Our robot club needs a talking head for the front desk on open days: an animatronic robot head with glowing LED eyes that nods, moves its mouth as it speaks and works its eyebrows. It also needs a camera that sees what the face is looking at and sends the picture to our laptop without a cable. The laptop plays the speech and gives the commands over Bluetooth. We'll build one a year at most, so please keep parts and outside work to about €1,500.

It has to read from across a room. I want at least 20 degrees of nod up and down from level, with the full nod done in half a second. The mouth should open 25 mm at the lips, three times a second. Each brow should tilt at least 30 degrees either way, on its own. The head can be up to 200 mm wide, and the whole thing up to 400 mm tall. Everything, power included, has to fit on 550 by 450 mm of desk and weigh under 4 kg, because one person carries it in.

It's for indoor use and runs on 12 V. Count on 8 W on average for an 8 hour day with no mains nearby. When someone switches it off, the head mustn't flop onto its chest. One switch has to stop everything that moves. Volunteers will repair it, so any motor must come out with hand tools and no soldering. Leave me ten free places to plug in more moving parts later.

## Design

**What the brief asks of the mechanism**

The head has four powered axes: nod, jaw and two brows. I budget 475 g for everything that nods, with its centre about 18 mm ahead of the nod shaft and 38 mm above it. Both figures are estimates until the head is weighed.

- Level: 0.475 × 9.81 × 0.018 = 0.08 N m.
- 25° down: the lever is 18 cos 25° + 38 sin 25° = 32 mm, which gives 0.15 N m.
- A 40° nod in 0.5 s needs 11 rad/s². With all the mass taken at 90 mm, that is 0.475 × 0.09² × 11 = 0.04 N m.

**Design decisions**

1. **Only the head stands on the post.** The battery alone weighs 2.1 kg, so it stands on the back of the base board and the controller stands beside the board. Putting them inside the head would multiply the nodding load. The board is 216 × 392 mm plywood on four rubber feet. With the head fully down, its centre is 42 mm ahead of the board's origin and the front feet are at 152 mm, so it can't tip under its own weight.

2. **The skull is one sintered nylon piece.** I shape it like an upturned tank whose four feet form the lobes of the crown. The wall is 2 mm PA12. A mould can't pay at one a year. A plain bought vessel would need every bracket glued in. Sintering grows the eye cups, servo cradles, shaft pockets and cable rack with the wall, and so saves the pieces that the budget can't carry.

3. **The nod shaft lies in line with the ears.** It is turned from 10 × 5 mm stainless tube, with an 8 mm journal in two 688 bearings. A collar on one side, and a sleeve and the crank arm on the other, leave 0.15 mm of end play. Spring pins fix the arm and both hubs, so the head's zero can't slip as it could with grub screws. The hubs enter shell pockets that carry the torque, and four M3 screws only hold the head down.

4. **A standard servo drives the nod through a pushrod.** It must still cope if the balance spring comes off, so the demand is 0.15 + 0.04 = 0.19 N m. A micro servo stalls at 0.18, so it loses. The standard one gives 0.28 N m steady and 0.83 at stall. Both cranks are 16 mm, so the ratio is one to one. At stall the rod carries most at the end of travel, 0.83 / (0.016 × cos 27°) = 58 N. A 1.5 mm core over 40 mm buckles at about 300 N.

5. **A spring carries the head's weight.** Gear friction alone can't be trusted with 0.15 N m after switch-off. A spring beside the pushrod pulls 0.4, 5.3 and 10.2 N with the head up, level and down. At level that is 5.3 × 0.016 = 0.085 N m against 0.084. About 0.01 N m is left for the gears. A counterweight would do the same but add mass to every nod.

6. **The neck sweeps back.** With the jaw open 25°, the chin's rim swings to 3 mm ahead of the vertical through the shaft. An upright neck 30 mm deep would reach 15 mm ahead and be struck. So two 1.5 mm aluminium plates, 25 mm apart, lean back at 40° and return to the post. Flat laser-cut plates and bought standoffs cost less than a milled neck.

7. **The nod has hard stops.** The controller keeps to 25° each way. At 27° a fork on the arm meets a post on the neck.

8. **The jaw is geared down.** A 13 g micro servo turns 78° for 25° of jaw, about 3 to 1, which gives 0.15 N m steady and 190°/s. The jaw, some 30 g at 50 mm, asks for 0.015. The seam is an even 0.8 mm, and the rod is trimmed to keep it open so that touching lips can't stall the servo.

9. **The brows sit directly on their servos.** A brow weighs a few grams, so links would only add play. The axes stand square to the round wall, 30° either side of straight ahead.

10. **Each eye is built like a torch head.** One 5 mm blue LED at 13 mA sits in a bought reflector behind a tinted lens. The reflector's 39 mm mouth makes one LED light nearly all of a 41 mm window. A ring snaps on and holds the stack.

11. **The camera looks out of the front lobe, between the brows.** It therefore follows the nod. It sends by its own 2.4 GHz radio through the aerial on the crown. The laptop can't take that in by itself, so a matching video receiver for its USB port must go in the box. It isn't in the model yet.

12. **The battery is 12 V 7 Ah sealed lead.** It holds 84 Wh against 8 W × 8 h = 64 Wh. A lithium pack would be lighter, but 4 kg allows lead and the budget favours it. If it stood loose on the desk, a caught lead could pull its 2.1 kg down on someone's foot. So it stands 3 mm deep in the base board, under an aluminium strap with two screws. The board has rubber feet because the same tug could otherwise take the head along.

13. **Two 5 V, 3 A converters share the load.** Nod and jaw stall at 1.7 + 0.8 = 2.5 A on one. Brows, eyes, camera and logic take 1.8 A on the other. No two servos share a port fuse. The main switch cuts all drives.

**How each family is made**

- Shell, hatch, jaw, chin lug, ears, eye rings and servo clips: sintered PA12. Shell, hatch and jaw are printed upright so that they shrink alike. Snap arms lie along the layers.
- Brows: printed resin, for the fine spline teeth.
- Neck plates, post, base disc and battery strap: laser-cut 1.5 mm 5052, bent where needed. Holes that meet across a bend get 0.4 mm extra.
- Jaw bracket: 2.5 mm sheet, thick enough to tap M2.
- Bearing support, arm and hubs: milled 6061. Both bearing seats are one bore.
- Shaft, sleeve, spacer, camera bezel and lock ring: turned.
- Pushrods: threaded stainless wire. Balance spring: coiled steel. Hook sleeve and heat sink: sawn.
- Lenses, tint discs and striker: laser-cut.
- Base board and controller block: routed plywood.
- Controller and eye boards: etched FR4.
- Bought: servos, bearings, pins, ball links, camera, video receiver (still to be chosen), aerial, reflectors, converters, radio, battery, rubber feet, hinges, connectors and fasteners.

**Leads**

Six leads leave through a grommet low at the back and hang in a loop that takes up the nod. A tie inside takes any pull. The three head servos and the camera plug into a rack inside the hatch, and each eye has its own socket. The nod servo's lead runs down the neck.

**Order of assembly**

1. Put bearings and spacer in the support, then build neck plates, post sides and cover round it. Screw on the disc, then the board with its rubber feet.
2. Fit the nod servo. Pin one hub to the shaft, slide the shaft in, then add sleeve, arm and second hub.
3. Fit the horn, pushrod and spring.
4. On the bench, fill the shell: aerial, camera, brow servos, jaw servo on its bracket, eyes and leads.
5. Lower the head onto the hubs and drive four screws.
6. Hang the jaw, clip on its rod, and snap on the ears.
7. Fit the hatch, plug in the controller and battery, screw the strap over the battery, and set the travel limits. The battery's insulated plugs go on before the strap, so that it can't bridge the tabs.

For service, the hatch reaches the plugs and brow servos. The jaw servo comes out with its bracket once the jaw and head are off. The nod servo then comes out sideways, after its rod, spring and four screws.

**Check against the brief**

- Nod 20° each way: met, 25°.
- Full nod in 0.5 s: met by calculation. It peaks at 160°/s, and the servo gives 290.
- Mouth 25 mm: met from lip to lip, 29 mm at the front. Missed as seen from straight ahead, 21 mm, because the jaw also swings back. More swing would drive the chin into the neck with the head fully down, so I ask the buyer: is 29 mm between the lips enough, or must 25 mm show from the front?
- Three openings a second: 25 / 190 = 0.13 s each way allows 3.8. To be tested under load.
- Brows 30° each way, separately: met, 40°.
- Head width 200 mm: met, 177 over the ears.
- Height 400 mm: met, 355 to the aerial's tip.
- Desk 550 × 450 mm: met, 465 × 392.
- Mass under 4 kg: met by budget, 3.5 kg.
- 12 V for 8 hours: 10.5 h on nominal capacity. To be tested, since an ageing lead battery gives less.
- Bluetooth control: provided, range to be tested.
- Camera picture on the laptop: open, range to be tested. The camera sends it, but a 2.4 GHz video receiver for the laptop's USB port must join the parts list to take it in. The receiver's price counts toward the €1,500.
- No flop at switch-off: to be tested. It rests on the estimated centre of mass, and the pushrod's length trims the spring.
- One switch stops everything: met, it breaks the 12 V that feeds both converters.
- Motors out without soldering: met, all four are held by screws and end in plugs.
- Ten free places: met, 13 of 20 ports. Five of them share a fuse with a servo or the camera, and the converters have only about 0.5 A and 1.2 A to spare at stall, so anything beyond one more 0.8 A micro servo needs its own supply.
- Reads from across a room: not shown. One 13 mA LED lights each 41 mm eye through a dark tint, so the glow must be tried in the front desk's light. A lighter tint disc is the first remedy.
- €1,500: not costed. Every part and outside job must be priced and added up before ordering. Sintered one-piece shell, hobby servos, flat plates and lead battery all serve it.

Weak spots still open: the jaw and brows have travel limits only in the controller, and need hard stops as the nod has. The controller's bare pin header lets a plug go in backwards, so it needs a keyed shroud like the rack's sockets. By estimate the open jaw clears the post by only about 4 mm at the worst nod: the chin's rim swings 97 mm from the shaft, and the post's cover lies 101 mm away. If the printed parts use that up, the post's top must come down. The controller just lies on the desk, where a caught lead can pull it off, so its block needs rubber feet and a tie to the base board. The grip of the base board's rubber feet is to be tested with a pull on the leads.

design.py (build123d, millimetres) builds the pieces and their assembly, and ends with product, the parts list, where each made piece names the folder of its shop programs. Its other words: bodies: what moves as one, the first standing still; joins: how the copies of a body hold; joints: a tree, each at 0 in the pose drawn; flexible: thin and springy; stops: copies that meet at the end of a range; loops: pins that close a linkage; springs: their two ends; cables: drawn only; order: each copy with the way it comes from, and how far; show: about six seconds of the product at work; yearly: how many are made in a year; spec: the ratings, loads, sizes and flows of such a product; drives: what moves each axis. Part 1 of 3:

FILE: design.py
"""Animatronic head on a bench post: it nods, talks and moves its brows."""

import math
from collections import namedtuple
from functools import cache

from build123d import *


# ---------------------------------------------------------------- sizes
# Head and neck sizes count from the middle of the pitch shaft; pairs are (y, z) seen from the side,
# and a "turn" runs round the head from the face toward +x.
HEAD_Y, PITCH_Z = -10, 193
NOD, NOD_STOP, GAPE, FROWN, HATCH_SWING = 25, 27, 25, 40, 180  # ranges; the controller keeps the nod short of its stops

# Screw holes
CLEAR = {2: 2.4, 3: 3.4, 4: 4.5}
PRINTED_M2, BENT_PLAY = 2.6, 0.4  # clearance in sintered walls, and what a bend adds to it
PITCH = {2: 0.4, 3: 0.5, 4: 0.7, 6: 1}
PILOT = {2: 1.5, 2.2: 1.7}  # for screws that cut their own thread in plastic
DRILL_POINT = 118
SEAT_PLAY, FLARE = 0.2, 30  # a side in sintered pockets, and the angle of their mouths
TAP_DEPTH, TAP_DRILLED = 7.5, 9  # blind M3 holes

# Shell: an upturned tank whose four feet are the lobes of the crown; rows are (radius, z)
WALL = 2
TANK = [(30, -94), (47, -76), (58, -47), (67.5, -3), (72.5, 60)]
VALLEY = [(73, 85), (72.5, 105), (67, 120), (54, 126), (30, 127), (9, 127)]
LOBE = [(74, 85), (75.5, 104), (74.5, 125), (66, 137), (50, 135), (30, 130), (9, 127)]
LOBES, LOBE_FLAT, LOBE_HALF = 4, 4, 20
CROWN_Z, CROWN_T = VALLEY[-1][1], 3
CHIN_RIM, CHIN_RISE = (-37, -88), 9  # the tank's mouth is cut off on a slant
NAPE_W, NAPE_TOP, NAPE_R, NAPE_LOW = 70, -9, 16, -60  # arch for the neck
SEAM = 0.8  # round the jaw and the hatch; the jaw's pushrod is trimmed to leave it open at the lips
FAR = 110  # beyond the shell

# Jaw
JAW_PIVOT, MOUTH_Z, JAW_BACK = (0, -15), -52, 9
JAW_ARM_X, JAW_ARM_T, JAW_ARM_FRONT, JAW_HUB_D, JAW_HUB_T = 50, 3, -14, 11, 8
CHIN, CHIN_TILT, CHIN_SCREWS = (-45, -78), 32, 7
CHIN_T, LUG_L, LUG_T, LUG_BLADE, LUG_LEFT, LUG_RIM = 3, 14, 7, 2.5, -4, 2
JAW_BALL, JAW_SERVO, JAW_SERVO_X = (-44, -58), (-32, -24), -7
NOSE_SCREWS = [(67, -1, 14), (61, -31, 8)]  # radius of the seat, z, screw length
BRACKET_FRONT, BRACKET_BACK, BRACKET_LOW, BRACKET_TOP, BRACKET_FLANGE, BRACKET_CORNER = -56, -22.5, -37, 4, 15, 3
NEST_DEPTH, NEST_WALL, NEST_L = 4, 2.5, 12  # for each end of the bracket
PLATE = 2.5  # sheet that is tapped M2
BUSH_BORE, BUSH_D, BUSH_L, BUSH_FLANGE, BUSH_T = 4.06, 5.5, 6, 9.5, 0.75
PIVOT_D, PIVOT_L, PIVOT_THREAD, PIVOT_HEAD, PIVOT_HEAD_H = 4, 10, 7, 7, 3
INSERT_D, INSERT_L = 4, 6

# Eyes: torch heads, from the ring's face inward
EYE_X, EYE_Y, EYE_Z, EYE_SPLAY = 36, -83, 41, 7
RING_D, RING_L, WINDOW_D, RING_LIP, RING_ROUND, WINDOW_EDGE, RING_EDGE = 53, 10, 41, 2.5, 3.5, 0.8, 0.5
EYE_D, EYE_BARREL = 48, 22
EYE_L, EYE_FLOOR, EYE_TAIL_D, EYE_BORE, EYE_RECESS_D, EYE_LAMP_HOLE, EYE_LEAD = 38, 5, 34, 42, 44, 12, 0.5
FINGERS, FINGER_W, FINGER_T, FINGER_ROOT, FINGER_SLIT, FINGER_BARB, FINGER_CATCH = 3, 5, 1, 9.5, 1, 0.7, 5  # under the ring
LENS_D, LENS_T, TINT_T, RING_GAP = 43.6, 2, 0.2, 0.5  # the ring can go so much further on a thin lens
REFLECTOR_T, REFLECTOR_DEPTH, REFLECTOR_HOLE = 0.5, 27, 6.5
REFLECTOR_BASE, REFLECTOR_WAIST, REFLECTOR_MOUTH = 6, 14.8, 19.5  # inside radii
GLUE_GAP = 0.25
EYE_BOARD_D, EYE_BOARD_SCREWS, EYE_SOCKET_AT, PCB_T = 29, 20, (0, 7.5), 1.6
LED_PITCH, LED_STAND, LEAD_HOLE = 2.54, 2.4, 0.9
PH_SOCKET, PH_WALL, PH_FLOOR, PH_PITCH, PH_PIN, PH_PIN_L, PH_TAIL, PH_KEY, PH_MATED = (5.9, 4.5, 6), 0.5, 1.2, 2, 0.5, 3.4, 3.4, 1, 8  # JST PH, two poles

# Brows
BROW_TURN, BROW_Z, BROW_POSE = 30, 87, {1: 6, -1: 9}
BROW_INNER, BROW_OUTER, BROW_T = 23, 25, 3.5
BROW_W, BROW_INNER_W, BROW_TIP_W, BROW_DISC = 11.5, 10, 8, 13
BROW_HUB_D, BROW_SOCKET, BROW_LIFT, BROW_SEAT = 7.4, 2.5, 0.4, 1.6
BROW_SERVO_R, BROW_SCREW_R = 60.5, 72
CRADLE_L, CRADLE_W, CRADLE_LEAD = 35, 17, 1
CLIP_T, CLIP_BACK, CLIP_BARB, CLIP_NOSE, CLIP_PLAY = 7, 2, 0.8, 2, 0.1

# Camera and aerial
CAMERA_Z, BEZEL_R, BEZEL_D, BEZEL_L, BEZEL_RECESS, BEZEL_DEPTH, BEZEL_ROUND, BEZEL_EDGE = 104, 73, 25, 7, 17, 4, 1.5, 0.5
LOCK_RING_D, LOCK_RING_L, LOCK_RING_EDGE = 16, 4.5, 0.4
LOCK_SLOT_W, LOCK_SLOT_DEPTH = 1.5, 0.8  # for a lens spanner
CAMERA_LENS_D, CAMERA_PITCH, CAMERA_LENS_L, BEZEL_HOLE = 12, 0.5, 11.5, 12.2  # S-mount, M12 x 0.5
CAMERA_R, CAMERA_W, CAMERA_L, CAMERA_POCKET = 70, 18, 12, 4
AERIAL_D, AERIAL_L, AERIAL_M, AERIAL_STUD = 8, 35, 6, 8

# Ears
EAR_R, EAR_D = 68, 41
EAR_WALL, SNAP_X, SNAP_T, SNAP_W, SNAP_BARB, SNAP_CATCH, SNAP_NOSE, SNAP_ROOT = 1.6, 15, 1.5, 8, 0.8, 62.5, 3.5, 5.5
SNAP_TAPER, SNAP_LAND, SNAP_MOUTH = 1.5, 1, 5  # off each side of the tips; the slots' straight and flared lengths

# Hatch
HATCH_HALF, HATCH_LOW, HATCH_TOP, HATCH_CORNER = 36, 6, 100, 7
HINGE_R, HINGE_Z, HINGE_PAD = 73.5, (27, 79), 7.5
HINGE_L, HINGE_W, HINGE_T, HINGE_KNUCKLE, HINGE_PIN, HINGE_HOLES = 20, 18, 1, 3.4, 1.5, (11, 12)
CATCH_TURN, CATCH_Z, CATCH_R = 152, 15, 66
MAGNET_D, MAGNET_T, STRIKER_D, STRIKER_T = 6, 3, 9, 1

# Cable way
GROMMET_TURN, GROMMET_Z, GROMMET_R = 228, -7, 68.5
GROMMET_HOLE, GROMMET_BORE, GROMMET_D, GROMMET_PANEL, GROMMET_LIP = 14, 10, 17, 1.5, 2
GROMMET_PAD_D, GROMMET_ROOM_D = 28, 24  # its flat, and the recess behind it for the tie
GUIDE_AT, GUIDE_BORE, GUIDE_D, GUIDE_T, GUIDE_SLIT = (-55, -4, 24), 10, 15, 4, 2
BUNDLE_D, TIE_W, TIE_T, TIE_HEAD = 6.4, 4.8, 1.3, (8, 7.9, 5.6)
RACK_TURN, RACK_R, RACK_Z, RACK_PITCH, RACK_H, RACK_FLOOR = 248, 61, 44, 9, 8, 2
RACKED = ("jaw", "right brow", "left brow", "camera")  # their extension leads end in the rack, from front to back
SHROUD, SHROUD_FLOOR = (4.2, 10.4, 18), 8

# Pitch shaft
SHAFT_D, SHAFT_END_D, SHAFT_BORE, COLLAR_D, SLEEVE_BORE = 8, 7, 5, 10, 8.1
SHAFT_PLAY, END_PLAY, SHAFT_LEAD = 0.01, 0.15, 0.3  # the shaft is g6 in bearings, arm and hubs
BEARING_D, BEARING_W, BEARING_INNER, BEARING_EDGE, BEARING_SPACER_BORE = 16, 5, 10.6, 0.2, 13  # 688
CROSS_PIN_D, CROSS_PIN_L, CROSS_PIN_WALL, CROSS_PIN_SLOT, CROSS_PIN_LEAD = 2.5, 16, 0.5, 0.3, 0.5  # ISO 8752
HUB_X, HUB_W, HUB_T, HUB_CORNER, HUB_SCREWS = 40, 24, 8, 2, 15
POCKET_WALL, POCKET_BACK, POCKET_PLAY, POCKET_MOUTH, HUB_RECESS = 3, 5, 0.1, 3, (22, 11)
BOSS_X, BOSS_D = 51, 13
ARM_T, ARM_TIP, FORK_ROOT, FORK_R, FORK_W = 7, 3.5, 10, 17, 4
STOP_D, STOP_L, STOP_BORE = 6, 15, 3.2
SUPPORT_D, SUPPORT_SCREWS, SUPPORT_EAR, SEAT_LEAD = 24, 28, 10, 0.4

# Pushrods
CRANK, LINK_L, ROD_D = 16, 40, 2
BALL_D, BALL_STAND, BALL_TOP, BALL_NECK, LINK_MOUTH = 4.8, 3.5, 2, 3.6, 4.5
LINK_EYE, LINK_T, LINK_REACH, LINK_SHANK, LINK_GRIP = 7.4, 3, 15, 4, 7

# Balance spring beside the pitch pushrod: it pulls 0.4, 5.3 and 10.2 N with the head up, level and down, and so carries the head's weight
# to within 0.01 N m, which the servo's gears hold once it is released. The pushrod's length trims its pull
SPRING_X, SPRING_D, SPRING_WIRE, SPRING_COILS, SPRING_STRETCH = 19.5, 5.2, 0.7, 37, 7.3
SPRING_POST, HOOK_SLEEVE_D, HOOK_SLEEVE_BORE, HOOK_SLEEVE_L, HOOK_WASHER = 20, 3, 2.2, 9.5, 0.3

# Neck
SHEET, FRAME_GAP = 1.5, 25
POST_FRONT, POST_BACK, POST_TOP, POST_SLOPE = -18, 46, -107, 12
COVER_TOP, COVER_FOOT, COVER_FOOT_W, COVER_WAIST, COVER_PLAY = 70, 17, 24, 4, 0.3
FOOT_W, FOOT_SCREW_X, FRONT_FOOT, REAR_FOOT = 15, 6.5, -8, 39
CLINCH_D, CLINCH_H, CLINCH_HOLE, CLINCH_SHANK = 6.3, 1.5, 4.2, 0.9  # M3
POST_SPACERS = [(10, -108), (34, -133)]
NECK_LEAN = 40  # the swan neck sweeps back, out of the open jaw's way
FRAME_HEAD, FRAME_WAIST, FRAME_CROWN, FRAME_END = 19, 15, -13, 81
FRAME_TAIL = [(68, -60), (68, -92), (44, -126), (44, -140), (24, -140), (4, -114)]
THROAT_Y, THROAT_TOP, THROAT_SPACER = 48, -79, (56, -83)
FRAME_SLOT, FRAME_SLOT_W = ((23, -114), (35, -118)), 11
SPACER_THREAD = 8  # from each end

# Base
DISC_D, DISC_BORE, DISC_SCREWS = 95, 25, 74
BOARD_W, BOARD_FRONT, BOARD_BACK, BOARD_T = 216, -166, 226, 9  # it reaches back under the battery
RUBBER_D, RUBBER_H, RUBBER_IN = 20, 3, 14  # feet, and how far in from the board's edges they stand
BOARD_TOP = RUBBER_H + BOARD_T
TEE_HOLE, TEE_RECESS, TEE_DEPTH, HEAD_ROOM = 5.5, 16, 1.3, 8
BATTERY_SUNK, BATTERY_PLAY = 3, 0.5  # its recess in the board, and the room on each side
BATTERY, BATTERY_AT = (151, 65, 94), (-16, 168, BOARD_TOP - BATTERY_SUNK)
STRAP_W, STRAP_L, STRAP_SCREWS = 20, 98, 86
BATTERY_TABS, TAB_H, TAB_L, TAB_W, TAB_T, TAB_ROOT = [(-62, -22), (-62, 22)], 5, 9, 4.8, 0.8, 4  # 4.8 mm Faston
RECEPTACLE, RECEPTACLE_GRIP, BARREL_D, BARREL_L = (8, 7, 3), 7, 4.4, 11  # insulated
FUSE_HOLDER, FUSE_AT = (30, 14, 32), (-52, 212, BOARD_TOP)  # behind the battery

# Controller
BLOCK, BLOCK_AT = (108, 100, 12), (-303, 14)
BLOCK_BORE, BLOCK_BORE_DEPTH, STANDOFF_L, STANDOFF_FLATS = 7, 4, 10, 5.5
SINK_W, SINK_H, SINK_BASE, SINK_FIN, SINK_FIN_T, SINK_FINS = 40, 42, 7, 13, 1.6, 8
SINK_AT, SINK_SCREWS = (-1, -19), 22  # middle of its back, on the block
PCB, PCB_AT, PCB_HOLES, PCB_SCREW_HOLE = (98, 66), (3, 14.5), (89, 57), 3.2
PIN_PITCH, PIN_HOLE, PORTS, PORTS_AT = 2.54, 1, 20, (4, 24.5)  # servo plugs at 0.1 inch
SWITCH_AT, SWITCH_PINS, SWITCH_HOLE, RADIO_AT, INLET_AT = (29, -14), 4.7, 1.6, (-37, 13), (43, -8)
REGULATOR_HOLE_Z, REGULATOR_TAB, REGULATOR_PITCH, REGULATOR_ROWS, REGULATOR_PIN_HOLE = 17, 1.3, 1.7, (8.2, 4.5), 1.1  # TO-220, five staggered leads
HEADER_BAR, HEADER_PIN, HEADER_POST, PLUG_L, PLUG_GRIP, PLUG_CAVITY = 2.5, 0.64, 6, 14, 0.04, 1.8
SWITCH_CASE, SWITCH_BUSH, SWITCH_THROW, INLET_PITCH = (13.2, 7.9, 9.7), 9, 25, 5
PORT_OF = {"pitch": 19, "jaw": 17, "left brow": 15, "right brow": 13, "camera": 11, "left eye": 1, "right eye": 0}

Servo = namedtuple("Servo", "length width ears ear_t holes_x holes_y hole up down axis collar collar_h gear spline teeth spline_h screw horn_t")
STANDARD = Servo(40.4, 20, 54.5, 2.5, 49.5, 10, 4.4, 10, 26.7, 10.1, 13, 1.6, 10, 5.9, 25, 3.8, 3, 2)
MICRO = Servo(22.8, 12.2, 32.3, 2.5, 27.8, 0, 2.1, 6.8, 15.9, 6.1, 11.6, 4, 5.6, 4.8, 21, 3, 2, 1.5)
SERVO_PLAY, HORN_CAP, LEAD_UP = 0.5, 1.2, 4

UP, DOWN = (Align.CENTER, Align.CENTER, Align.MIN), (Align.CENTER, Align.CENTER, Align.MAX)
SIDES = (1, -1)
CUT = Mode.SUBTRACT


# ---------------------------------------------------------------- places worked out from the sizes
def polar(length, angle, start=(0, 0)):
    return (start[0] + length * math.cos(math.radians(angle)), start[1] + length * math.sin(math.radians(angle)))


def bearing_of(start, end):
    return math.degrees(math.atan2(end[1] - start[1], end[0] - start[0]))


def on_neck(down, back):
    """A point of the neck frame: so far down its leaning centre line, and so far behind it."""
    return polar(back, NECK_LEAN, polar(down, NECK_LEAN - 90))


def on_slope(along, under):
    """A point so far along the post's sloping top, and so far under it."""
    return polar(under, POST_SLOPE - 90, polar(along, POST_SLOPE, (POST_FRONT, POST_TOP)))


def under_slope(y, under):
    return (y, POST_TOP + (y - POST_FRONT) * math.tan(math.radians(POST_SLOPE)) - under / math.cos(math.radians(POST_SLOPE)))


def radial(turn, r, z):
    """On the head's wall: z outward, y up."""
    return Rot(0, 0, turn) * Location(Plane((0, -r, z), x_dir=(1, 0, 0), z_dir=(0, -1, 0)))


def across(x, at=(0, 0), turn=0, facing=1):
    """On a side face: z along the shaft, x turned from the back toward the top."""
    return Location(Plane((x, *at), x_dir=(0, *polar(1, turn)), z_dir=(facing, 0, 0)))


def servo_middle(s):
    return s.axis - s.length / 2


def servo_holes(s):
    return sorted({(servo_middle(s) + i * s.holes_x / 2, j * s.holes_y / 2) for i in SIDES for j in SIDES})


def spline_top(s):
    return s.up + s.collar_h + s.spline_h


def horn_top(s):
    return spline_top(s) + HORN_CAP


def jaw_crank_angle(ball):
    """Where the jaw servo's horn points when the chin's ball is there."""
    reach = math.dist(JAW_SERVO, ball)
    return (bearing_of(JAW_SERVO, ball) - math.degrees(math.acos((reach**2 + CRANK**2 - LINK_L**2) / (2 * reach * CRANK)))) % 360


HEAD = Pos(0, HEAD_Y, PITCH_Z)
FRAME_X = FRAME_GAP / 2 + SHEET
POST_W = 2 * (FRAME_X + SHEET)
POST_LOW = BOARD_TOP + SHEET - PITCH_Z
COVER_LOW = POST_LOW + SHEET
FOOT_HOLES = [(FRONT_FOOT, CLEAR[3] + BENT_PLAY), (REAR_FOOT, CLINCH_HOLE)]
POST_SCREWS = [(k * FOOT_SCREW_X, y + HEAD_Y) for y in (FRONT_FOOT, REAR_FOOT) for k in SIDES]
DISC_HOLES = [(k * DISC_SCREWS / 2, 0) for k in SIDES]
STRAP_HOLES = [(0, BATTERY_AT[1] + k * STRAP_SCREWS / 2) for k in SIDES]
RUBBER_AT = [(k * (BOARD_W / 2 - RUBBER_IN), y) for k in SIDES for y in (BOARD_FRONT + RUBBER_IN, BOARD_BACK - RUBBER_IN)]
BEARING_SPACER_D, BEARING_SPACER_L = BEARING_D - 0.1, FRAME_GAP - 2 * BEARING_W
ROD_L, ROD_THREAD = LINK_L - 2 * (LINK_REACH - LINK_GRIP), LINK_GRIP + 3
SUPPORT_TAPS = [(k * SUPPORT_SCREWS / 2, 0) for k in SIDES]
SUPPORT_HOLES = [on_neck(0, x) for x, _ in SUPPORT_TAPS]
PITCH_SERVO = on_neck(LINK_L, 0)
SERVO_SPACERS = [on_neck(LINK_L - x, y) for x, y in servo_holes(STANDARD)]
PITCH_CRANK = NECK_LEAN + 180
PITCH_BALLS = [polar(CRANK, PITCH_CRANK, PITCH_SERVO), polar(CRANK, PITCH_CRANK)]
SPRING_ENDS = [SUPPORT_HOLES[1], PITCH_BALLS[0]]
SPRING_L = round(math.dist(*SPRING_ENDS) + HOOK_SLEEVE_D, 1)  # inside the hooks, which bear on the far sides of their posts
ARM_X = FRAME_X + horn_top(STANDARD) - ARM_T
SLEEVE_L = ARM_X - FRAME_GAP / 2 - END_PLAY
HUB_H, SHAFT_END = CROSS_PIN_L, HUB_X + HUB_T
CROSS_HOLES = [(ARM_X + ARM_T / 2, PITCH_CRANK + 90), *[(k * (HUB_X + HUB_T / 2), 90) for k in SIDES]]  # along the shaft and round it: arm, then hubs
JAW_CRANK = jaw_crank_angle(JAW_BALL)
JAW_SWEEP = round(jaw_crank_angle(polar(math.dist(JAW_PIVOT, JAW_BALL), bearing_of(JAW_PIVOT, JAW_BALL) + GAPE, JAW_PIVOT)) - JAW_CRANK, 1)
JAW_BALLS = [polar(CRANK, JAW_CRANK, JAW_SERVO), JAW_BALL]
JAW_LINK_X = JAW_SERVO_X + horn_top(MICRO)
CHIN_SEAT = Plane((0, *CHIN), x_dir=(1, 0, 0), z_dir=(0, *polar(1, 180 + CHIN_TILT)))
BRACKET_TAPS = [(BRACKET_FRONT, z, PLATE - JAW_SERVO_X) for _, z, _ in NOSE_SCREWS]
JAW_SERVO_TAPS = [(JAW_SERVO[0], JAW_SERVO[1] - x) for x, _ in servo_holes(MICRO)]
CHIN_HOLES = [(0, k * CHIN_SCREWS / 2) for k in SIDES]
EYES = [Pos(k * EYE_X, EYE_Y, EYE_Z) * Rot(0, 0, k * EYE_SPLAY) * Rot(90, 0, 0) for k in SIDES]
BROW_SERVOS = [radial(k * BROW_TURN, BROW_SERVO_R, BROW_Z) * Rot(0, 0, -90) for k in SIDES]
HINGES = [radial(180 + HATCH_HALF, HINGE_R, z) for z in HINGE_Z]
CATCH = radial(CATCH_TURN, CATCH_R, CATCH_Z)
GROMMET = radial(GROMMET_TURN, GROMMET_R, GROMMET_Z)
RACK = radial(RACK_TURN, RACK_R, RACK_Z) * Rot(-90, 0, 0)  # z up, y inward
HUB_HOLES = [(k * HUB_SCREWS / 2, 0) for k in SIDES]
EYE_BOARD_HOLES = [(k * EYE_BOARD_SCREWS / 2, 0) for k in SIDES]
LED_HOLES = [(k * LED_PITCH / 2, 0) for k in (-1, 1)]
EYE_MOUTH, EYE_SEAT = RING_LIP + RING_GAP, EYE_L + PCB_T
EYE_STACK = RING_LIP + TINT_T + LENS_T + REFLECTOR_T
PCB_SCREWS = [(i * PCB_HOLES[0] / 2, j * PCB_HOLES[1] / 2) for i in SIDES for j in SIDES]
BLOCK_HOLES = [(PCB_AT[0] + x, PCB_AT[1] + y) for x, y in PCB_SCREWS] + [(SINK_AT[0] + k * SINK_SCREWS / 2, SINK_AT[1] - SINK_BASE / 2) for k in SIDES]
REGULATORS_AT = [(SINK_AT[0] + k * SINK_SCREWS / 2 - PCB_AT[0], SINK_AT[1] - PCB_AT[1]) for k in SIDES]
REGULATOR_PINS = [((2 - k) * REGULATOR_PITCH, REGULATOR_ROWS[k % 2]) for k in range(5)]
SINK_TAP_Z = STANDOFF_L + PCB_T + REGULATOR_HOLE_Z
SWITCH_PIVOT = SWITCH_CASE[2] + SWITCH_BUSH - 2


def pin_row(count, pitch=PIN_PITCH):
    return [((k - (count - 1) / 2) * pitch, 0) for k in range(count)]


PORT_PINS = [(x, y) for x, _ in pin_row(PORTS) for y, _ in pin_row(3)]  # signal, 5 V, ground
RACK_SLOTS = pin_row(len(RACKED), RACK_PITCH)[::-1]
EYE_SOCKET_PINS = pin_row(2, PH_PITCH)


# ---------------------------------------------------------------- shared features
def rounded(corners):
    """A polygon through (x, y, corner radius)."""
    with BuildSketch() as outline:
        Polygon(*[c[:2] for c in corners], align=None)
        for x, y, r in corners:
            if r:
                fillet(outline.vertices().sort_by_distance((x, y, 0))[0], r)
    return outline.sketch if outline.face().normal_at().Z > 0 else Sketch([-outline.face()])


def turned(corners):
    """A solid of revolution about z through (radius, z, corner radius)."""
    section = rounded([(*c, 0)[:3] for c in corners])
    with BuildPart() as body:
        with BuildSketch(Plane.XZ):
            add(section)
        revolve(axis=Axis.Z)
    return body.part


def blind_hole(d, depth, m=None, thread=0):
    """A drilled hole down from z = 0 with the drill's point; with m, tapped so deep."""
    point = d / 2 / math.tan(math.radians(DRILL_POINT / 2))
    mouth = [(m / 2, 0), (m / 2, -thread), (d / 2, -thread)] if m else [(d / 2, 0)]
    return turned([(0, 0), *mouth, (d / 2, -depth), (0, -depth - point)])


def tapped_m3():
    return blind_hole(3 - PITCH[3], TAP_DRILLED, 3, TAP_DEPTH)


def flared(width, length, height):
    """The mouth of a pocket: it widens upward from z = 0."""
    with BuildPart() as mouth:
        with BuildSketch():
            Rectangle(width, length)
        extrude(amount=height, taper=-FLARE)
    return mouth.part


def serration(s, play=0):
    """The servo's output spline."""
    with BuildSketch() as teeth:
        Polygon(*[polar(s.spline / 2 + play - 0.25 * (k % 2), k * 180 / s.teeth) for k in range(2 * s.teeth)], align=None)
    return teeth.sketch


# ---------------------------------------------------------------- the tank's skin
@cache
def meridians():
    upright, inward = (0.03, 1), (-1, 0)
    flank = Edge.make_spline(TANK, [polar(1, 35), upright])
    return flank, *[Edge.make_spline([TANK[-1], *rows], [upright, inward]) for rows in (VALLEY, LOBE)]


def skin_point(step, turn):
    """step runs from -1 at the chin to 0 above the eyes and 1 at the crown, where valley and lobe blend."""
    flank, valley, lobe = meridians()
    if step <= 0:
        p = flank @ (1 + step)
    else:
        low, high = valley @ step, lobe @ step
        aside = low.X * math.sin(math.radians(2 * abs(math.remainder(turn, 360 / LOBES)))) / 2
        fade = min(max((aside - LOBE_FLAT) / (LOBE_HALF - LOBE_FLAT), 0), 1)
        p = low + (high - low) * math.cos(fade * math.pi / 2) ** 2
    return Vector(*polar(p.X, turn - 90), p.Y)


@cache
def tank(inset=0):
    """The tank as one lofted solid; with inset, the room inside a wall of that thickness."""
    flank_rings, crown_rings, spokes, start = 14, 20, 72, 245
    steps = [k / flank_rings - 1 for k in range(flank_rings)] + [k / crown_rings for k in range(crown_rings + 1)]
    rings = [[skin_point(step, start + k * 360 / spokes) for k in range(spokes)] for step in steps]
    sections = []
    for below, ring, above in zip([rings[0], *rings], rings, [*rings[1:], None]):
        normals = [(ring[(k + 1) % spokes] - ring[k - 1]).cross(above[k] - below[k]).normalized() if above else Vector(0, 0, 1) for k in range(spokes)]
        sections.append(Wire([Edge.make_spline([p - n * inset for p, n in zip(ring, normals)], periodic=True, parameters=list(range(spokes + 1)))]))
    return Solid.make_loft(sections)


def hollow_tank(bosses):
    """The tank's wall, with bosses that grow from its inside."""
    with BuildPart() as room:
        add(tank(WALL))
        add(bosses, mode=CUT)
    with BuildPart() as wall:
        add(tank())
        add(room.part, mode=CUT)
    return wall.part


def mouth_cut(gap, swing):
    """All that lies below the mouth line, which curves up round the jaw's pivot; swing lengthens the curve."""
    r = JAW_PIVOT[1] - MOUTH_Z
    back = math.degrees(math.asin(JAW_BACK / r)) + swing - 90
    start, corner = polar(r - gap, -90, JAW_PIVOT), polar(r - gap, back, JAW_PIVOT)
    low = polar(FAR, swing - 90, corner)
    with BuildPart() as cut:
        with BuildSketch(Plane.YZ):
            with BuildLine():
                RadiusArc(start, corner, gap - r)
                Polyline(corner, low, (-FAR, low[1]), (-FAR, start[1]), start)
            make_face()
        extrude(amount=FAR, both=True)
    return cut.part


def hatch_cut(gap):
    """The wedge of the back that the hatch takes up, and so much more all round."""
    shift = gap / math.sin(math.radians(HATCH_HALF))
    near, far = [(y * math.tan(math.radians(HATCH_HALF)), y - shift) for y in (FAR / 3, FAR)]
    with BuildPart() as cut:
        with BuildSketch(Plane.XY.offset(HATCH_LOW - gap)):
            Polygon(near, far, (-far[0], far[1]), (-near[0], near[1]), align=None)
        extrude(amount=HATCH_TOP - HATCH_LOW + 2 * gap)
        fillet([e for e in cut.edges() if abs((e % 0).Y) > 0.1], HATCH_CORNER + gap)
    return cut.part


def eye_cup():
    """The torch head's barrel and cone, with the barbs of the fingers that hold the ring."""
    r, back = EYE_D / 2, EYE_SEAT + EYE_FLOOR
    body = turned([(0, -EYE_MOUTH), (r, -EYE_MOUTH), (r, -EYE_BARREL), (EYE_TAIL_D / 2, -back), (0, -back)])
    with BuildPart() as barb:  # 15 N puts the ring on and 40 N pulls it off
        with BuildSketch(Plane.YZ):
            Polygon((r - FINGER_T / 2, -EYE_MOUTH), (r, -EYE_MOUTH), (r + FINGER_BARB, -EYE_MOUTH - FINGER_BARB), (r + FINGER_BARB, FINGER_BARB - FINGER_CATCH),
                    (r, -FINGER_CATCH), (r - FINGER_T / 2, -FINGER_CATCH), align=None)
        revolve(axis=Axis.Z)
        Box(FINGER_W, EYE_D + 2, EYE_D, align=(Align.CENTER, Align.MIN, Align.CENTER), mode=Mode.INTERSECT)
    with BuildPart() as cup:
        add(body)
        with PolarLocations(0, FINGERS):
            add(barb.part)
    return cup.part


def eye_room():
    """Inside the cup: seats for lens and board, a keyhole for the board's socket, and the slits round the fingers."""
    recess, bore, seat = EYE_RECESS_D / 2, EYE_BORE / 2, EYE_BOARD_D / 2 + SEAT_PLAY
    inside = turned([(0, 0), (recess + EYE_LEAD, 0), (recess + EYE_LEAD, -EYE_MOUTH), (recess, -EYE_MOUTH - EYE_LEAD), (recess, -EYE_STACK), (bore, -EYE_STACK),
                     (bore, -EYE_BARREL), (seat, -EYE_L), (seat, -EYE_SEAT), (0, -EYE_SEAT)])
    with BuildSketch() as slit:
        Circle(EYE_D / 2 + FINGER_SLIT)
        Rectangle(FINGER_W, 2 * EYE_D, mode=CUT)
        Circle(EYE_D / 2 - FINGER_T)
        Circle(recess, mode=CUT)
        Rectangle(FINGER_W + 2 * FINGER_SLIT, EYE_D, align=(Align.CENTER, Align.MIN), mode=Mode.INTERSECT)
    with BuildPart() as room:
        add(inside)
        with BuildSketch():
            with PolarLocations(0, FINGERS):
                add(slit.sketch)
        extrude(amount=-FINGER_ROOT)
        with BuildSketch(Plane.XY.offset(-EYE_SEAT)):
            Circle(EYE_LAMP_HOLE / 2)
            with Locations((EYE_SOCKET_AT[0], -EYE_SOCKET_AT[1])):
                Rectangle(PH_SOCKET[0] + 3 * SEAT_PLAY, PH_SOCKET[1] + 3 * SEAT_PLAY)
            with Locations(*EYE_BOARD_HOLES):
                Circle(PILOT[2.2] / 2)
        extrude(amount=-EYE_FLOOR - 1)
    return room.part


def hinge_pads():
    """Flats under both leaves of the hinges, with their pilot holes."""
    with BuildPart() as pad:
        with BuildSketch():
            RectangleRounded(HINGE_W + 3, HINGE_L + 2, 2)
        extrude(amount=-HINGE_PAD)
    with BuildPart() as pilots:
        with GridLocations(*HINGE_HOLES, 2, 2):
            Cylinder(PILOT[2] / 2, HINGE_PAD + 1, align=DOWN)
    return [place * pad.part for place in HINGES], [place * pilots.part for place in HINGES]


# ---------------------------------------------------------------- shell, hatch and jaw
def shell_bosses():
    """What the shell carries on its inside."""
    with BuildPart() as bosses:
        with Locations(*[place * Pos(servo_middle(MICRO), 0, MICRO.ear_t) for place in BROW_SERVOS]):
            Box(CRADLE_L, CRADLE_W, 15, align=UP)  # cradles of the brow servos
        with Locations(radial(0, CAMERA_R - CAMERA_POCKET, CAMERA_Z)):
            Box(CAMERA_W + 5, BEZEL_D + 4, 15, align=UP)
        for z in (BRACKET_TOP + NEST_WALL - NEST_L / 2, BRACKET_LOW - NEST_WALL + NEST_L / 2):
            with Locations(radial(0, -BRACKET_FRONT - NEST_DEPTH, z) * Pos(JAW_SERVO_X - PLATE + BRACKET_FLANGE / 2, 0)):
                Box(BRACKET_FLANGE + 2 * NEST_WALL, NEST_L, 20, align=UP)  # nests for the jaw's bracket
        with Locations((0, 0, CROWN_Z - CROWN_T)):
            Cylinder(AERIAL_D, 2 * CROWN_T, align=UP)
        for k in SIDES:
            with BuildSketch(radial(90 * k, BOSS_X, JAW_PIVOT[1] / 2)):
                SlotCenterToCenter(-JAW_PIVOT[1], BOSS_D, rotation=90)  # for the jaw's pivot
            extrude(amount=25)
            with Locations(radial(90 * k, HUB_X, POCKET_WALL / 2)):
                Box(HUB_W + 2 * POCKET_WALL, HUB_H + POCKET_WALL, 35, align=UP)  # for the shaft's hub
            with Locations(radial(90 * k, SNAP_CATCH, 0)):
                Box(2 * SNAP_X + 9, SNAP_W + 6, 15, align=UP)  # ledge for the ear's barbs
        with BuildSketch(Plane.XZ.offset(-GUIDE_AT[1] - GUIDE_T / 2)):
            with Locations((GUIDE_AT[0] - GUIDE_D / 2, GUIDE_AT[2])):
                SlotCenterToCenter(GUIDE_D, GUIDE_D)  # hook that gathers the eyes' leads above the shaft
        extrude(amount=GUIDE_T)
        with Locations(RACK * Pos(0, SHROUD[1] / 2, -RACK_FLOOR)):
            Box(len(RACKED) * RACK_PITCH, 20, RACK_FLOOR + RACK_H, align=(Align.CENTER, Align.MAX, Align.MIN))  # rack for the sockets of the extension leads
    return bosses.part


def shell_pads():
    """What stands through the wall: the eyes' cups, and flats for grommet and camera."""
    cup = eye_cup()
    with BuildPart() as pads:
        with Locations(*EYES):
            add(cup)
        with Locations(GROMMET):
            Cylinder(GROMMET_PAD_D / 2, 6, align=DOWN)
        with Locations(radial(0, BEZEL_R, CAMERA_Z)):
            Cylinder(BEZEL_D / 2 - 0.5, BEZEL_R - CAMERA_R, align=DOWN)
    return pads.part


def cheek_openings():
    """Under one ear: the hub's pocket, open below, the jaw's pivot and the slots for the ear's arms."""
    pocket_w, slot_w, slot_l = HUB_W + 2 * POCKET_PLAY, SNAP_T + SNAP_BARB + 0.6, SNAP_W + 0.6
    slots = [k * (SNAP_X + (SNAP_T - SNAP_BARB - 0.4) / 2) for k in SIDES]
    pocket_mouth, slot_mouth = flared(pocket_w, 2 * HUB_T, POCKET_MOUTH + 0.2), flared(slot_w, slot_l, SNAP_MOUTH)
    with BuildPart() as cheek:
        with Locations((0, 0, HUB_X)):
            Box(pocket_w, HUB_H, 2 * HUB_T)
            with Locations((0, HUB_H / 2, 0)):
                Box(2 * CROSS_PIN_D, 2, 2 * HUB_T)  # clears the pin's end
            with Locations(Location((0, POCKET_MOUTH - HUB_H / 2, 0), (90, 0, 0))):
                add(pocket_mouth)
            with Locations(*HUB_HOLES):
                Cylinder(CLEAR[3] / 2, FAR, align=UP)
        with BuildSketch(Plane.XY.offset(SHAFT_END + POCKET_BACK)):
            RectangleRounded(*HUB_RECESS, 3)
        extrude(amount=20)
        with Locations((0, JAW_PIVOT[1], BOSS_X - 1)):
            Cylinder(BUSH_D / 2, FAR, align=UP)
        with Locations((0, JAW_PIVOT[1], JAW_ARM_X + PIVOT_L - 0.3)):
            Cylinder(PIVOT_HEAD / 2 + 0.4, 15, align=UP)
        with Locations(*[(x, 0, SNAP_CATCH - SNAP_NOSE - 1) for x in slots]):
            Box(slot_w, slot_l, 15, align=UP)
        with Locations(*[(x, 0, SNAP_CATCH + SNAP_LAND) for x in slots]):
            add(slot_mouth)
    return cheek.part


def bracket_pocket():
    """Takes the jaw bracket's flange and bend, in the nests behind the nose."""
    half, height = BRACKET_FLANGE / 2 + SEAT_PLAY, BRACKET_TOP - BRACKET_LOW + 2 * SEAT_PLAY
    section, mouth = rounded([(-half, 0, 2 * PLATE), (half, 0, 0), (half, 3 * PLATE, 0), (-half, 3 * PLATE, 0)]), flared(2 * half, height, NEST_DEPTH - PLATE + 0.2)
    with BuildPart() as pocket:
        extrude(section, amount=height / 2, both=True)
        with Locations(Location((0, PLATE, 0), (-90, 0, 0))):
            add(mouth)
    return Pos(JAW_SERVO_X - PLATE + BRACKET_FLANGE / 2, BRACKET_FRONT, (BRACKET_TOP + BRACKET_LOW) / 2) * pocket.part


def shell_openings():
    eye, cheek, nest = eye_room(), cheek_openings(), bracket_pocket()
    cradle_mouth, rack_mouth = flared(MICRO.length + SERVO_PLAY, MICRO.width + SERVO_PLAY, CRADLE_LEAD), flared(*[side + GLUE_GAP for side in SHROUD[:2]], 1)
    with BuildPart() as cradle:  # one brow servo
        with Locations(Location((servo_middle(MICRO), 0, MICRO.ear_t + CRADLE_LEAD - 0.1), (180, 0, 0))):
            add(cradle_mouth)
        with Locations((servo_middle(MICRO), 0, 0)):
            Box(MICRO.length + SERVO_PLAY, MICRO.width + SERVO_PLAY, MICRO.up + SERVO_PLAY / 2, align=UP)
        with BuildSketch():
            Circle((MICRO.collar + SERVO_PLAY) / 2)
            with Locations((gear_cover_x(MICRO), 0)):
                Circle((MICRO.gear + SERVO_PLAY) / 2)
        extrude(amount=MICRO.up + MICRO.collar_h + 0.2)
        Cylinder(BROW_HUB_D / 2 + 0.5, 20, align=UP)
        with Locations(*servo_holes(MICRO)):
            Cylinder(PRINTED_M2 / 2, 20, align=UP)
            with Locations((0, 0, BROW_SCREW_R - BROW_SERVO_R)):
                Cylinder(2.3, 5, align=UP)
    with BuildPart() as holes:
        with Locations(*EYES):
            add(eye)
        with Locations(*BROW_SERVOS):
            add(cradle.part)
        with Locations(*[radial(90 * k, 0, 0) for k in SIDES]):
            add(cheek)
        add(nest)
        with Locations(radial(0, CAMERA_R, CAMERA_Z)):
            Box(CAMERA_W + 0.6, CAMERA_W + 0.6, CAMERA_POCKET + 1, align=DOWN)
            Cylinder(CAMERA_LENS_D / 2 + 0.3, 10, align=UP)
        with Locations(radial(0, BEZEL_R, CAMERA_Z)):
            Cylinder(BEZEL_D / 2 + 0.3, 10, align=UP)
        for r, z, _ in NOSE_SCREWS:
            with Locations(radial(0, r, z)):
                Cylinder(PRINTED_M2 / 2, 15, align=DOWN)
                Cylinder(2.3, 5, align=UP)
        with Locations((0, 0, CROWN_Z)):
            Cylinder(AERIAL_M / 2 + 0.2, 10)
        with Locations(GROMMET):
            Cylinder(GROMMET_HOLE / 2, 12)
            with Locations((0, 0, -GROMMET_PANEL)):
                Cylinder(GROMMET_ROOM_D / 2, 7, align=DOWN)
        with Locations(Location(GUIDE_AT, (90, 0, 0))):
            Cylinder(GUIDE_BORE / 2, GUIDE_T + 2)
            Box(GUIDE_SLIT, GUIDE_D, GUIDE_T + 2, align=(Align.CENTER, Align.MIN, Align.CENTER))
        with Locations(*[RACK * Pos(*at) for at in RACK_SLOTS]):
            Box(SHROUD[0] + GLUE_GAP, SHROUD[1] + GLUE_GAP, RACK_H + 1, align=UP)
            Box(PIN_PITCH, SHROUD[1] + GLUE_GAP, RACK_FLOOR + 1, align=DOWN)  # for the lead
            with Locations((0, 0, RACK_H - 0.9)):
                add(rack_mouth)
    return holes.part


def catch_tab():
    """Reaches up behind the hatch from its sill and holds the magnet."""
    sill = HATCH_LOW - SEAM - CATCH_Z - 0.5
    with BuildPart() as tab:
        with BuildSketch(Plane.XY.offset(-0.2)):
            with Locations((0, sill / 2 - 1)):
                SlotCenterToCenter(2 - sill, MAGNET_D + 5, rotation=90)
        extrude(amount=-MAGNET_T - 1.5)
        with Locations((0, sill - 2.5, -1)):
            Box(MAGNET_D + 2, 5, 2.2, align=UP)
        Cylinder(MAGNET_D / 2 + GLUE_GAP, MAGNET_T, align=DOWN, mode=CUT)
    return CATCH * tab.part


def make_shell():
    wall, pads, openings, tab = hollow_tank(shell_bosses()), shell_pads(), shell_openings(), catch_tab()
    flats, pilots = hinge_pads()
    mouth, doorway = mouth_cut(SEAM, GAPE + 2), hatch_cut(SEAM / 2)
    arch = rounded([(-FAR, -FAR, 0), (FAR, -FAR, 0), (FAR, NAPE_LOW, 0), (NAPE_W / 2, NAPE_LOW, 0), (NAPE_W / 2, NAPE_TOP, NAPE_R),
                    (-NAPE_W / 2, NAPE_TOP, NAPE_R), (-NAPE_W / 2, NAPE_LOW, 0), (-FAR, NAPE_LOW, 0)])
    with BuildPart() as shell:
        add(wall)
        add([pads, *flats])
        add([mouth, doorway], mode=CUT)
        with BuildSketch(Plane.XZ):
            add(arch)
        extrude(amount=-FAR, mode=CUT)
        add(tab)
        add([openings, *pilots], mode=CUT)
    return shell.part


def make_hatch():
    with BuildPart() as boss:
        with Locations(CATCH * Pos(0, 0, 0.3)):
            Cylinder(STRIKER_D / 2 + 1.5, 10, align=UP)
    wall, (flats, pilots), leaf = hollow_tank(boss.part), hinge_pads(), hatch_cut(-SEAM / 2)
    with BuildPart() as hatch:
        add(wall)
        add(flats)
        add(leaf, mode=Mode.INTERSECT)
        with BuildSketch(radial(CATCH_TURN - 3, CATCH_R + 4, CATCH_Z + 18)):
            SlotOverall(20, 3, rotation=90)  # finger grip
        extrude(amount=6)
        with Locations(CATCH):
            Cylinder(STRIKER_D / 2 + GLUE_GAP, STRIKER_T, align=UP, mode=CUT)
        add(pilots, mode=CUT)
    return hatch.part


def make_jaw():
    with BuildPart() as bosses:
        for k in SIDES:
            with BuildSketch(Plane.YZ.offset(k * JAW_ARM_X)):
                Polygon((-JAW_HUB_D / 2 + 1, JAW_PIVOT[1]), (JAW_ARM_FRONT, MOUTH_Z), (JAW_ARM_FRONT, CHIN[1]), (JAW_BACK - 2, CHIN[1]),
                        (JAW_BACK - 2, MOUTH_Z), (JAW_HUB_D / 2 - 1, JAW_PIVOT[1]), align=None)
            extrude(amount=JAW_ARM_T, dir=(-k, 0, 0))
            with Locations(across(k * JAW_ARM_X, JAW_PIVOT, facing=k)):
                Cylinder(JAW_HUB_D / 2, JAW_HUB_T, align=DOWN)
        with Locations(Location(CHIN_SEAT) * Pos((LUG_LEFT + JAW_LINK_X) / 2, -LUG_RIM / 2, -CHIN_T - LUG_RIM)):
            Box(JAW_LINK_X - LUG_LEFT + 2 * LUG_RIM, LUG_L + LUG_RIM, 2 * CHIN_T + LUG_RIM, align=UP)  # seat of the lug, with a rim on three sides
            with Locations((0, LUG_RIM, 0)):
                Box(JAW_LINK_X - LUG_LEFT + 2 * SEAT_PLAY, LUG_L + LUG_RIM + 2 * SEAT_PLAY, LUG_RIM, align=UP, mode=CUT)
    wall, below = hollow_tank(bosses.part), mouth_cut(0, 0)
    with BuildPart() as outline:
        add(below)
        with Locations((0, (JAW_ARM_FRONT + JAW_BACK) / 2 - 1, MOUTH_Z - 1)):
            Box(2 * JAW_ARM_X + 1, JAW_BACK - JAW_ARM_FRONT + 1, -MOUTH_Z, align=UP)  # the arms reach up inside the shell
        split(bisect_by=Plane((0, *CHIN_RIM), z_dir=(0, *polar(1, 90 + CHIN_RISE))))
    with BuildPart() as jaw:
        add(wall)
        add(outline.part, mode=Mode.INTERSECT)
        with Locations(*[across(k * JAW_ARM_X, JAW_PIVOT, facing=k) for k in SIDES]):
            CounterBoreHole(CLEAR[3] / 2, INSERT_D / 2, INSERT_L, JAW_HUB_T + 1)
        with Locations(*[Location(CHIN_SEAT) * Pos(*at, 2) for at in CHIN_HOLES]):
            CounterBoreHole(PRINTED_M2 / 2, 2.4, 2, CHIN_T + 3)
    return jaw.part


def make_chin_lug():
    ball = CHIN_SEAT.to_local_coords(Vector(0, *JAW_BALL)) + Vector(0, 0, CHIN_T)
    with BuildPart() as lug:
        with Locations(((LUG_LEFT + JAW_LINK_X) / 2, 0, 0)):
            Box(JAW_LINK_X - LUG_LEFT, LUG_L, LUG_T, align=DOWN)
        with BuildSketch(Plane.YZ.offset(JAW_LINK_X)):
            Polygon((0, 0), (0, -LUG_T), (ball.Y, ball.Z - 3), (ball.Y, ball.Z + 3), (LUG_L / 2, 0), align=None)
            with Locations((ball.Y, ball.Z)):
                Circle(ARM_TIP)
                Circle(CLEAR[2] / 2, mode=CUT)
        extrude(amount=LUG_BLADE, dir=(-1, 0, 0))
        with Locations(*CHIN_HOLES):
            Hole(PILOT[2.2] / 2)
    return lug.part


def bracket_fork():
    """The gap that the jaw servo slides into from behind, with its lead beside the sheet; in the side view."""
    root, middle, half = JAW_SERVO[0] - (MICRO.width + SERVO_PLAY) / 2, JAW_SERVO[1] - servo_middle(MICRO), (MICRO.length + SERVO_PLAY) / 2
    edge = [(root, half, 0), (BRACKET_BACK - 1, half, 0), (BRACKET_BACK + 1, half + 2, 0)]
    return rounded([(y, middle - z, r) for y, z, r in edge] + [(y, middle + z, r) for y, z, r in edge[::-1]])


def bent_strip(corners, width, t):
    """Sheet bent, with an inside radius of t, through these corners of its outer face, which turn left; the strip runs along z, about 0."""
    points = [Vector(c) for c in corners]
    inward = [Vector(0, 0, 1).cross(b - a).normalized() for a, b in zip(points, points[1:])]
    inner = [p + (m + n) * (t / (1 + m.dot(n))) for p, m, n in zip(points, [inward[0], *inward], [*inward, inward[-1]])]
    bends = [0, *[1] * (len(points) - 2), 0]
    section = rounded([(p.X, p.Y, 2 * t * b) for p, b in zip(points, bends)] + [(p.X, p.Y, t * b) for p, b in zip(inner, bends)][::-1])
    return extrude(section, amount=width / 2, both=True, mode=Mode.PRIVATE)


def make_jaw_bracket():
    fork = bracket_fork()
    angle = bent_strip([(BRACKET_FRONT, BRACKET_FLANGE), (BRACKET_FRONT, 0), (BRACKET_BACK, 0)], BRACKET_TOP - BRACKET_LOW, PLATE)
    with BuildPart() as bracket:
        with Locations(Location((0, (BRACKET_TOP + BRACKET_LOW) / 2, 0), (90, 0, 0))):
            add(angle)
        fillet(bracket.edges().filter_by(Axis.Z).group_by(Axis.X)[-1], BRACKET_CORNER)
        with BuildSketch():
            add(fork)
            with Locations(*JAW_SERVO_TAPS):
                Circle(MICRO.screw / 2)  # M2
        extrude(amount=PLATE, mode=CUT)
        with Locations(*[Location(at, (0, -90, 0)) for at in BRACKET_TAPS]):
            Hole(MICRO.screw / 2, PLATE)  # M2
    return bracket.part


# ---------------------------------------------------------------- ears, brows, eyes, camera
def make_ear():
    r, catch = EAR_D / 2, SNAP_CATCH - EAR_R + 0.1
    head = Pos(0, 0, 0.05) * radial(90, EAR_R, 0).inverse() * tank()
    outer = SNAP_X + SNAP_T
    in_wall = r - 0.6 * EAR_WALL
    arm = rounded([(SNAP_X, catch - SNAP_NOSE, 0), (outer - 0.3, catch - SNAP_NOSE, 0), (outer + SNAP_BARB, catch - SNAP_BARB - 0.4, 0),
                   (outer + SNAP_BARB, catch - SNAP_BARB, 0), (outer, catch, 0), (outer, SNAP_ROOT, 1), (*polar(in_wall, 20), 0), (SNAP_X, math.sqrt(in_wall**2 - SNAP_X**2), 0)])
    with BuildPart() as ear:
        with BuildSketch(Plane.XZ):
            with BuildLine():
                for radius in (r, r - EAR_WALL):
                    CenterArc((0, 0), radius, 0, 90)
                Polyline((r, 0), (r, -8), (r - EAR_WALL, -8), (r - EAR_WALL, 0))
                Line((0, r), (0, r - EAR_WALL))
            make_face()
        revolve(axis=Axis.Z)
        add(head, mode=CUT)  # the rim follows the cheek
        with BuildSketch(Plane.XZ):
            add([arm, mirror(arm, Plane.YZ, mode=Mode.PRIVATE)])  # snap arms; their 45 degree barbs let go at 20 N
        extrude(amount=SNAP_W / 2, both=True)
        with BuildSketch(Plane.YZ):
            for k in SIDES:  # the tips taper, and find their slots from 1.5 mm aside
                Polygon((k * SNAP_W / 2, catch - SNAP_BARB - 0.4), (k * SNAP_W / 2, catch - SNAP_NOSE), (k * (SNAP_W / 2 - SNAP_TAPER), catch - SNAP_NOSE), align=None)
        extrude(amount=outer + SNAP_BARB, both=True, mode=CUT)
    return ear.part


def make_brow():
    half = [(-BROW_INNER, BROW_INNER_W / 2, 3), (0, BROW_W / 2, 0), (BROW_OUTER, BROW_TIP_W / 2, 3.5)]
    bar, teeth = rounded([(x, -y, r) for x, y, r in half] + half[::-1]), serration(MICRO, 0.02)
    with BuildPart() as brow:
        with BuildSketch(Plane.XY.offset(BROW_LIFT)):
            add(bar)
        extrude(amount=BROW_T)
        fillet(brow.edges().group_by(Axis.Z)[-1], 1)
        with Locations((0, 0, BROW_LIFT)):
            Cylinder(BROW_DISC / 2, BROW_T - 1.2, align=UP)
            Cylinder(BROW_HUB_D / 2, BROW_LIFT + BROW_SOCKET, align=DOWN)
        extrude(teeth, amount=BROW_SOCKET, dir=(0, 0, -1), mode=CUT)  # 21-tooth servo spline
        with Locations((0, 0, BROW_LIFT + BROW_T)):
            CounterBoreHole(CLEAR[2] / 2, 2.3, BROW_LIFT + BROW_T - BROW_SEAT)
    return brow.part


def make_servo_clip():  # snaps round the brow servo's case behind its ears, and takes both screws
    end, x, y = CRADLE_L / 2, MICRO.length / 2 + CLIP_PLAY, MICRO.width / 2 + CLIP_PLAY
    half = [(end, -y - CLIP_BACK, 2), (end, y + CLIP_NOSE, 2), (x + CLIP_PLAY, y + CLIP_NOSE, 0), (x - CLIP_BARB - CLIP_PLAY, y + CLIP_NOSE / 4, 0),
            (x - CLIP_BARB - CLIP_PLAY, y, 0), (x, y, 0), (x, -y, 0.5)]
    outline = rounded(half + [(-u, v, r) for u, v, r in half[::-1]])
    with BuildPart() as clip:
        extrude(outline, amount=CLIP_T)
        with GridLocations(MICRO.holes_x, 0, 2, 1):
            Hole(PILOT[2] / 2)
    return clip.part


def make_eye_ring():
    window, rim, bore = WINDOW_D / 2, RING_D / 2, EYE_D / 2 + SEAT_PLAY
    groove = bore + FINGER_BARB  # for the fingers' barbs, whose slant draws the ring onto the lens
    return turned([(window, -RING_LIP), (window, -WINDOW_EDGE), (window + WINDOW_EDGE, 0), (rim, 0, RING_ROUND), (rim, RING_EDGE - RING_L), (rim - RING_EDGE, -RING_L),
                   (groove, -RING_L), (bore, 3 * FINGER_BARB - RING_L), (bore, SEAT_PLAY - FINGER_CATCH), (groove, SEAT_PLAY + FINGER_BARB - FINGER_CATCH), (groove, -RING_LIP)])


def make_round(d, height, bore=0):
    with BuildPart() as disc:
        Cylinder(d / 2, height, align=UP)
        if bore:
            Hole(bore / 2)
    return disc.part


def eased_ring(d, height, bore, edge):
    """A ring with both mouths of its bore chamfered."""
    return turned([(bore / 2 + edge, 0), (d / 2, 0), (d / 2, height), (bore / 2 + edge, height), (bore / 2, height - edge), (bore / 2, edge)])


def make_lens():
    return make_round(LENS_D, LENS_T)


def make_tint_disc():
    return make_round(LENS_D, TINT_T)

def reflector_face():
    """The mirror side, from the lamp's hole to the edge of the flange."""
    with BuildLine() as face:
        Line((REFLECTOR_HOLE / 2, 0), (REFLECTOR_BASE, 0))
        ThreePointArc((REFLECTOR_BASE, 0), (REFLECTOR_WAIST, REFLECTOR_DEPTH * 0.4), (REFLECTOR_MOUTH, REFLECTOR_DEPTH))
        Line((REFLECTOR_MOUTH, REFLECTOR_DEPTH), (LENS_D / 2, REFLECTOR_DEPTH))
        fillet(face.vertices().sort_by(Axis.X)[1:3], 3 * REFLECTOR_T)
    return face.wire()


def make_reflector():
    face = reflector_face()
    with BuildPart() as reflector:
        with BuildSketch(Plane.XZ):
            make_face(face.offset_2d(REFLECTOR_T, side=Side.RIGHT, closed=True).edges())
        revolve(axis=Axis.Z)
    return reflector.part


def make_eye_board():
    with BuildPart() as board:
        Cylinder(EYE_BOARD_D / 2, PCB_T, align=UP)
        with Locations(*EYE_BOARD_HOLES):
            Hole(CLEAR[2] / 2)
        with Locations(*LED_HOLES, *[(EYE_SOCKET_AT[0] + x, EYE_SOCKET_AT[1]) for x, _ in EYE_SOCKET_PINS]):
            Hole(LEAD_HOLE / 2)
    return board.part


def make_camera_bezel():
    r, hole = BEZEL_D / 2, BEZEL_HOLE / 2
    return turned([(hole, 0), (r, 0), (r, BEZEL_L, BEZEL_ROUND), (BEZEL_RECESS / 2 + BEZEL_EDGE, BEZEL_L), (BEZEL_RECESS / 2, BEZEL_L - BEZEL_EDGE),
                   (BEZEL_RECESS / 2, BEZEL_L - BEZEL_DEPTH), (hole, BEZEL_L - BEZEL_DEPTH)])


def make_lock_ring():
    r = LOCK_RING_D / 2
    with BuildPart() as ring:
        Cylinder(r, LOCK_RING_L, align=UP)
        chamfer(ring.edges().sort_by(Axis.Z)[-1], LOCK_RING_EDGE)
        Hole(CAMERA_LENS_D / 2)  # M12 x 0.5
        with Locations((0, 0, LOCK_RING_L)):
            Box(LOCK_RING_D, LOCK_SLOT_W, LOCK_SLOT_DEPTH, align=DOWN, mode=CUT)
    return ring.part


# ---------------------------------------------------------------- pitch axis
def make_pitch_shaft():
    end, journal, collar, bore = (SHAFT_END_D - SHAFT_PLAY) / 2, (SHAFT_D - SHAFT_PLAY) / 2, COLLAR_D / 2, SHAFT_BORE / 2
    tube = turned([(bore, -SHAFT_END), (end - SHAFT_LEAD, -SHAFT_END), (end, SHAFT_LEAD - SHAFT_END), (end, -HUB_X), (collar, -HUB_X),
                   (collar, -FRAME_GAP / 2), (journal, -FRAME_GAP / 2), (journal, HUB_X - SHAFT_LEAD), (journal - SHAFT_LEAD, HUB_X), (end, HUB_X),
                   (end, SHAFT_END - SHAFT_LEAD), (end - SHAFT_LEAD, SHAFT_END), (bore, SHAFT_END)])
    with BuildPart() as shaft:
        add(tube)
        with Locations(*[cross_hole(*hole) for hole in CROSS_HOLES]):
            Hole(CROSS_PIN_D / 2)
    return shaft.part


def cross_hole(along, turn):
    return Pos(0, 0, along) * Rot(0, 0, turn) * Rot(0, 90, 0)


def pinned(outline, thickness, bore):
    """A plate for the shaft: its bore is H7, and the hole for the cross pin runs along y."""
    with BuildPart() as plate:
        extrude(outline, amount=thickness)
        Hole(bore / 2)
        chamfer(plate.edges().filter_by(GeomType.CIRCLE).filter_by(lambda e: abs(e.radius - bore / 2) + math.hypot(e.arc_center.X, e.arc_center.Y) < 0.01), SHAFT_LEAD)
        with Locations(cross_hole(thickness / 2, 90)):
            Hole(CROSS_PIN_D / 2)
    return plate.part


def hub_outline():
    return rounded([(i * HUB_W / 2, j * HUB_H / 2, HUB_CORNER) for i, j in ((1, 1), (-1, 1), (-1, -1), (1, -1))])


def make_shaft_hub():
    plate = pinned(hub_outline(), HUB_T, SHAFT_END_D)
    with BuildPart() as hub:
        add(plate)
        with Locations(*HUB_HOLES):
            Hole(3 / 2)  # M3
    return hub.part


def arm_outline():
    """The crank, with a fork for a tail: its prongs meet the stop post at each end of the nod."""
    face, boss = 180 - NOD_STOP - math.degrees(math.asin(STOP_D / SUPPORT_SCREWS)), CROSS_PIN_L / 2
    prong = polar(FORK_R, face)
    back = polar(FORK_W, face - 90, prong)
    foot = polar((boss - back[1]) / math.sin(math.radians(face)), face, back)
    half = [(CRANK + ARM_TIP, ARM_TIP, 3), (SHAFT_D / 2, boss, 6), (*foot, 2.5), (*back, 1), (*prong, 1), (*polar(FORK_ROOT, face), 2.5)]
    return rounded(half + [(x, -y, r) for x, y, r in half[::-1]])


def make_pitch_arm():
    plate = pinned(arm_outline(), ARM_T, SHAFT_D)
    with BuildPart() as arm:
        add(plate)
        with Locations((CRANK, 0)):
            Hole(ROD_D / 2)  # M2
    return arm.part


def support_outline():
    angle = math.degrees(math.acos((SUPPORT_D - SUPPORT_EAR) / SUPPORT_SCREWS))
    ear = (SUPPORT_SCREWS / 2, 0)
    a, b = polar(SUPPORT_D / 2, angle), polar(SUPPORT_EAR / 2, angle, ear)
    with BuildSketch() as oval:
        with BuildLine():
            for k in SIDES:
                ThreePointArc((k * b[0], -k * b[1]), (k * (ear[0] + SUPPORT_EAR / 2), 0), (k * b[0], k * b[1]))
                Line((k * b[0], k * b[1]), (k * a[0], k * a[1]))
                ThreePointArc((k * a[0], k * a[1]), (0, k * SUPPORT_D / 2), (-k * a[0], k * a[1]))
                Line((-k * a[0], k * a[1]), (-k * b[0], k * b[1]))
        make_face()
    return oval.sketch


def make_bearing_support():
    outline, tapped = support_outline(), tapped_m3()
    with BuildPart() as support:
        extrude(outline, amount=FRAME_GAP / 2, both=True)
        Hole(BEARING_D / 2)  # H7 for two 688 bearings
        chamfer(support.edges().filter_by(GeomType.CIRCLE).filter_by(lambda e: abs(e.radius - BEARING_D / 2) < 0.01), SEAT_LEAD)
        with Locations(*[Rot(a, 0, 0) * Pos(*at, FRAME_GAP / 2) for a in (0, 180) for at in SUPPORT_TAPS]):
            add(tapped, mode=CUT)
    return support.part


def make_arm_sleeve():
    return eased_ring(COLLAR_D, SLEEVE_L, SLEEVE_BORE, SHAFT_LEAD)


def make_bearing_spacer():
    return make_round(BEARING_SPACER_D, BEARING_SPACER_L, BEARING_SPACER_BORE)
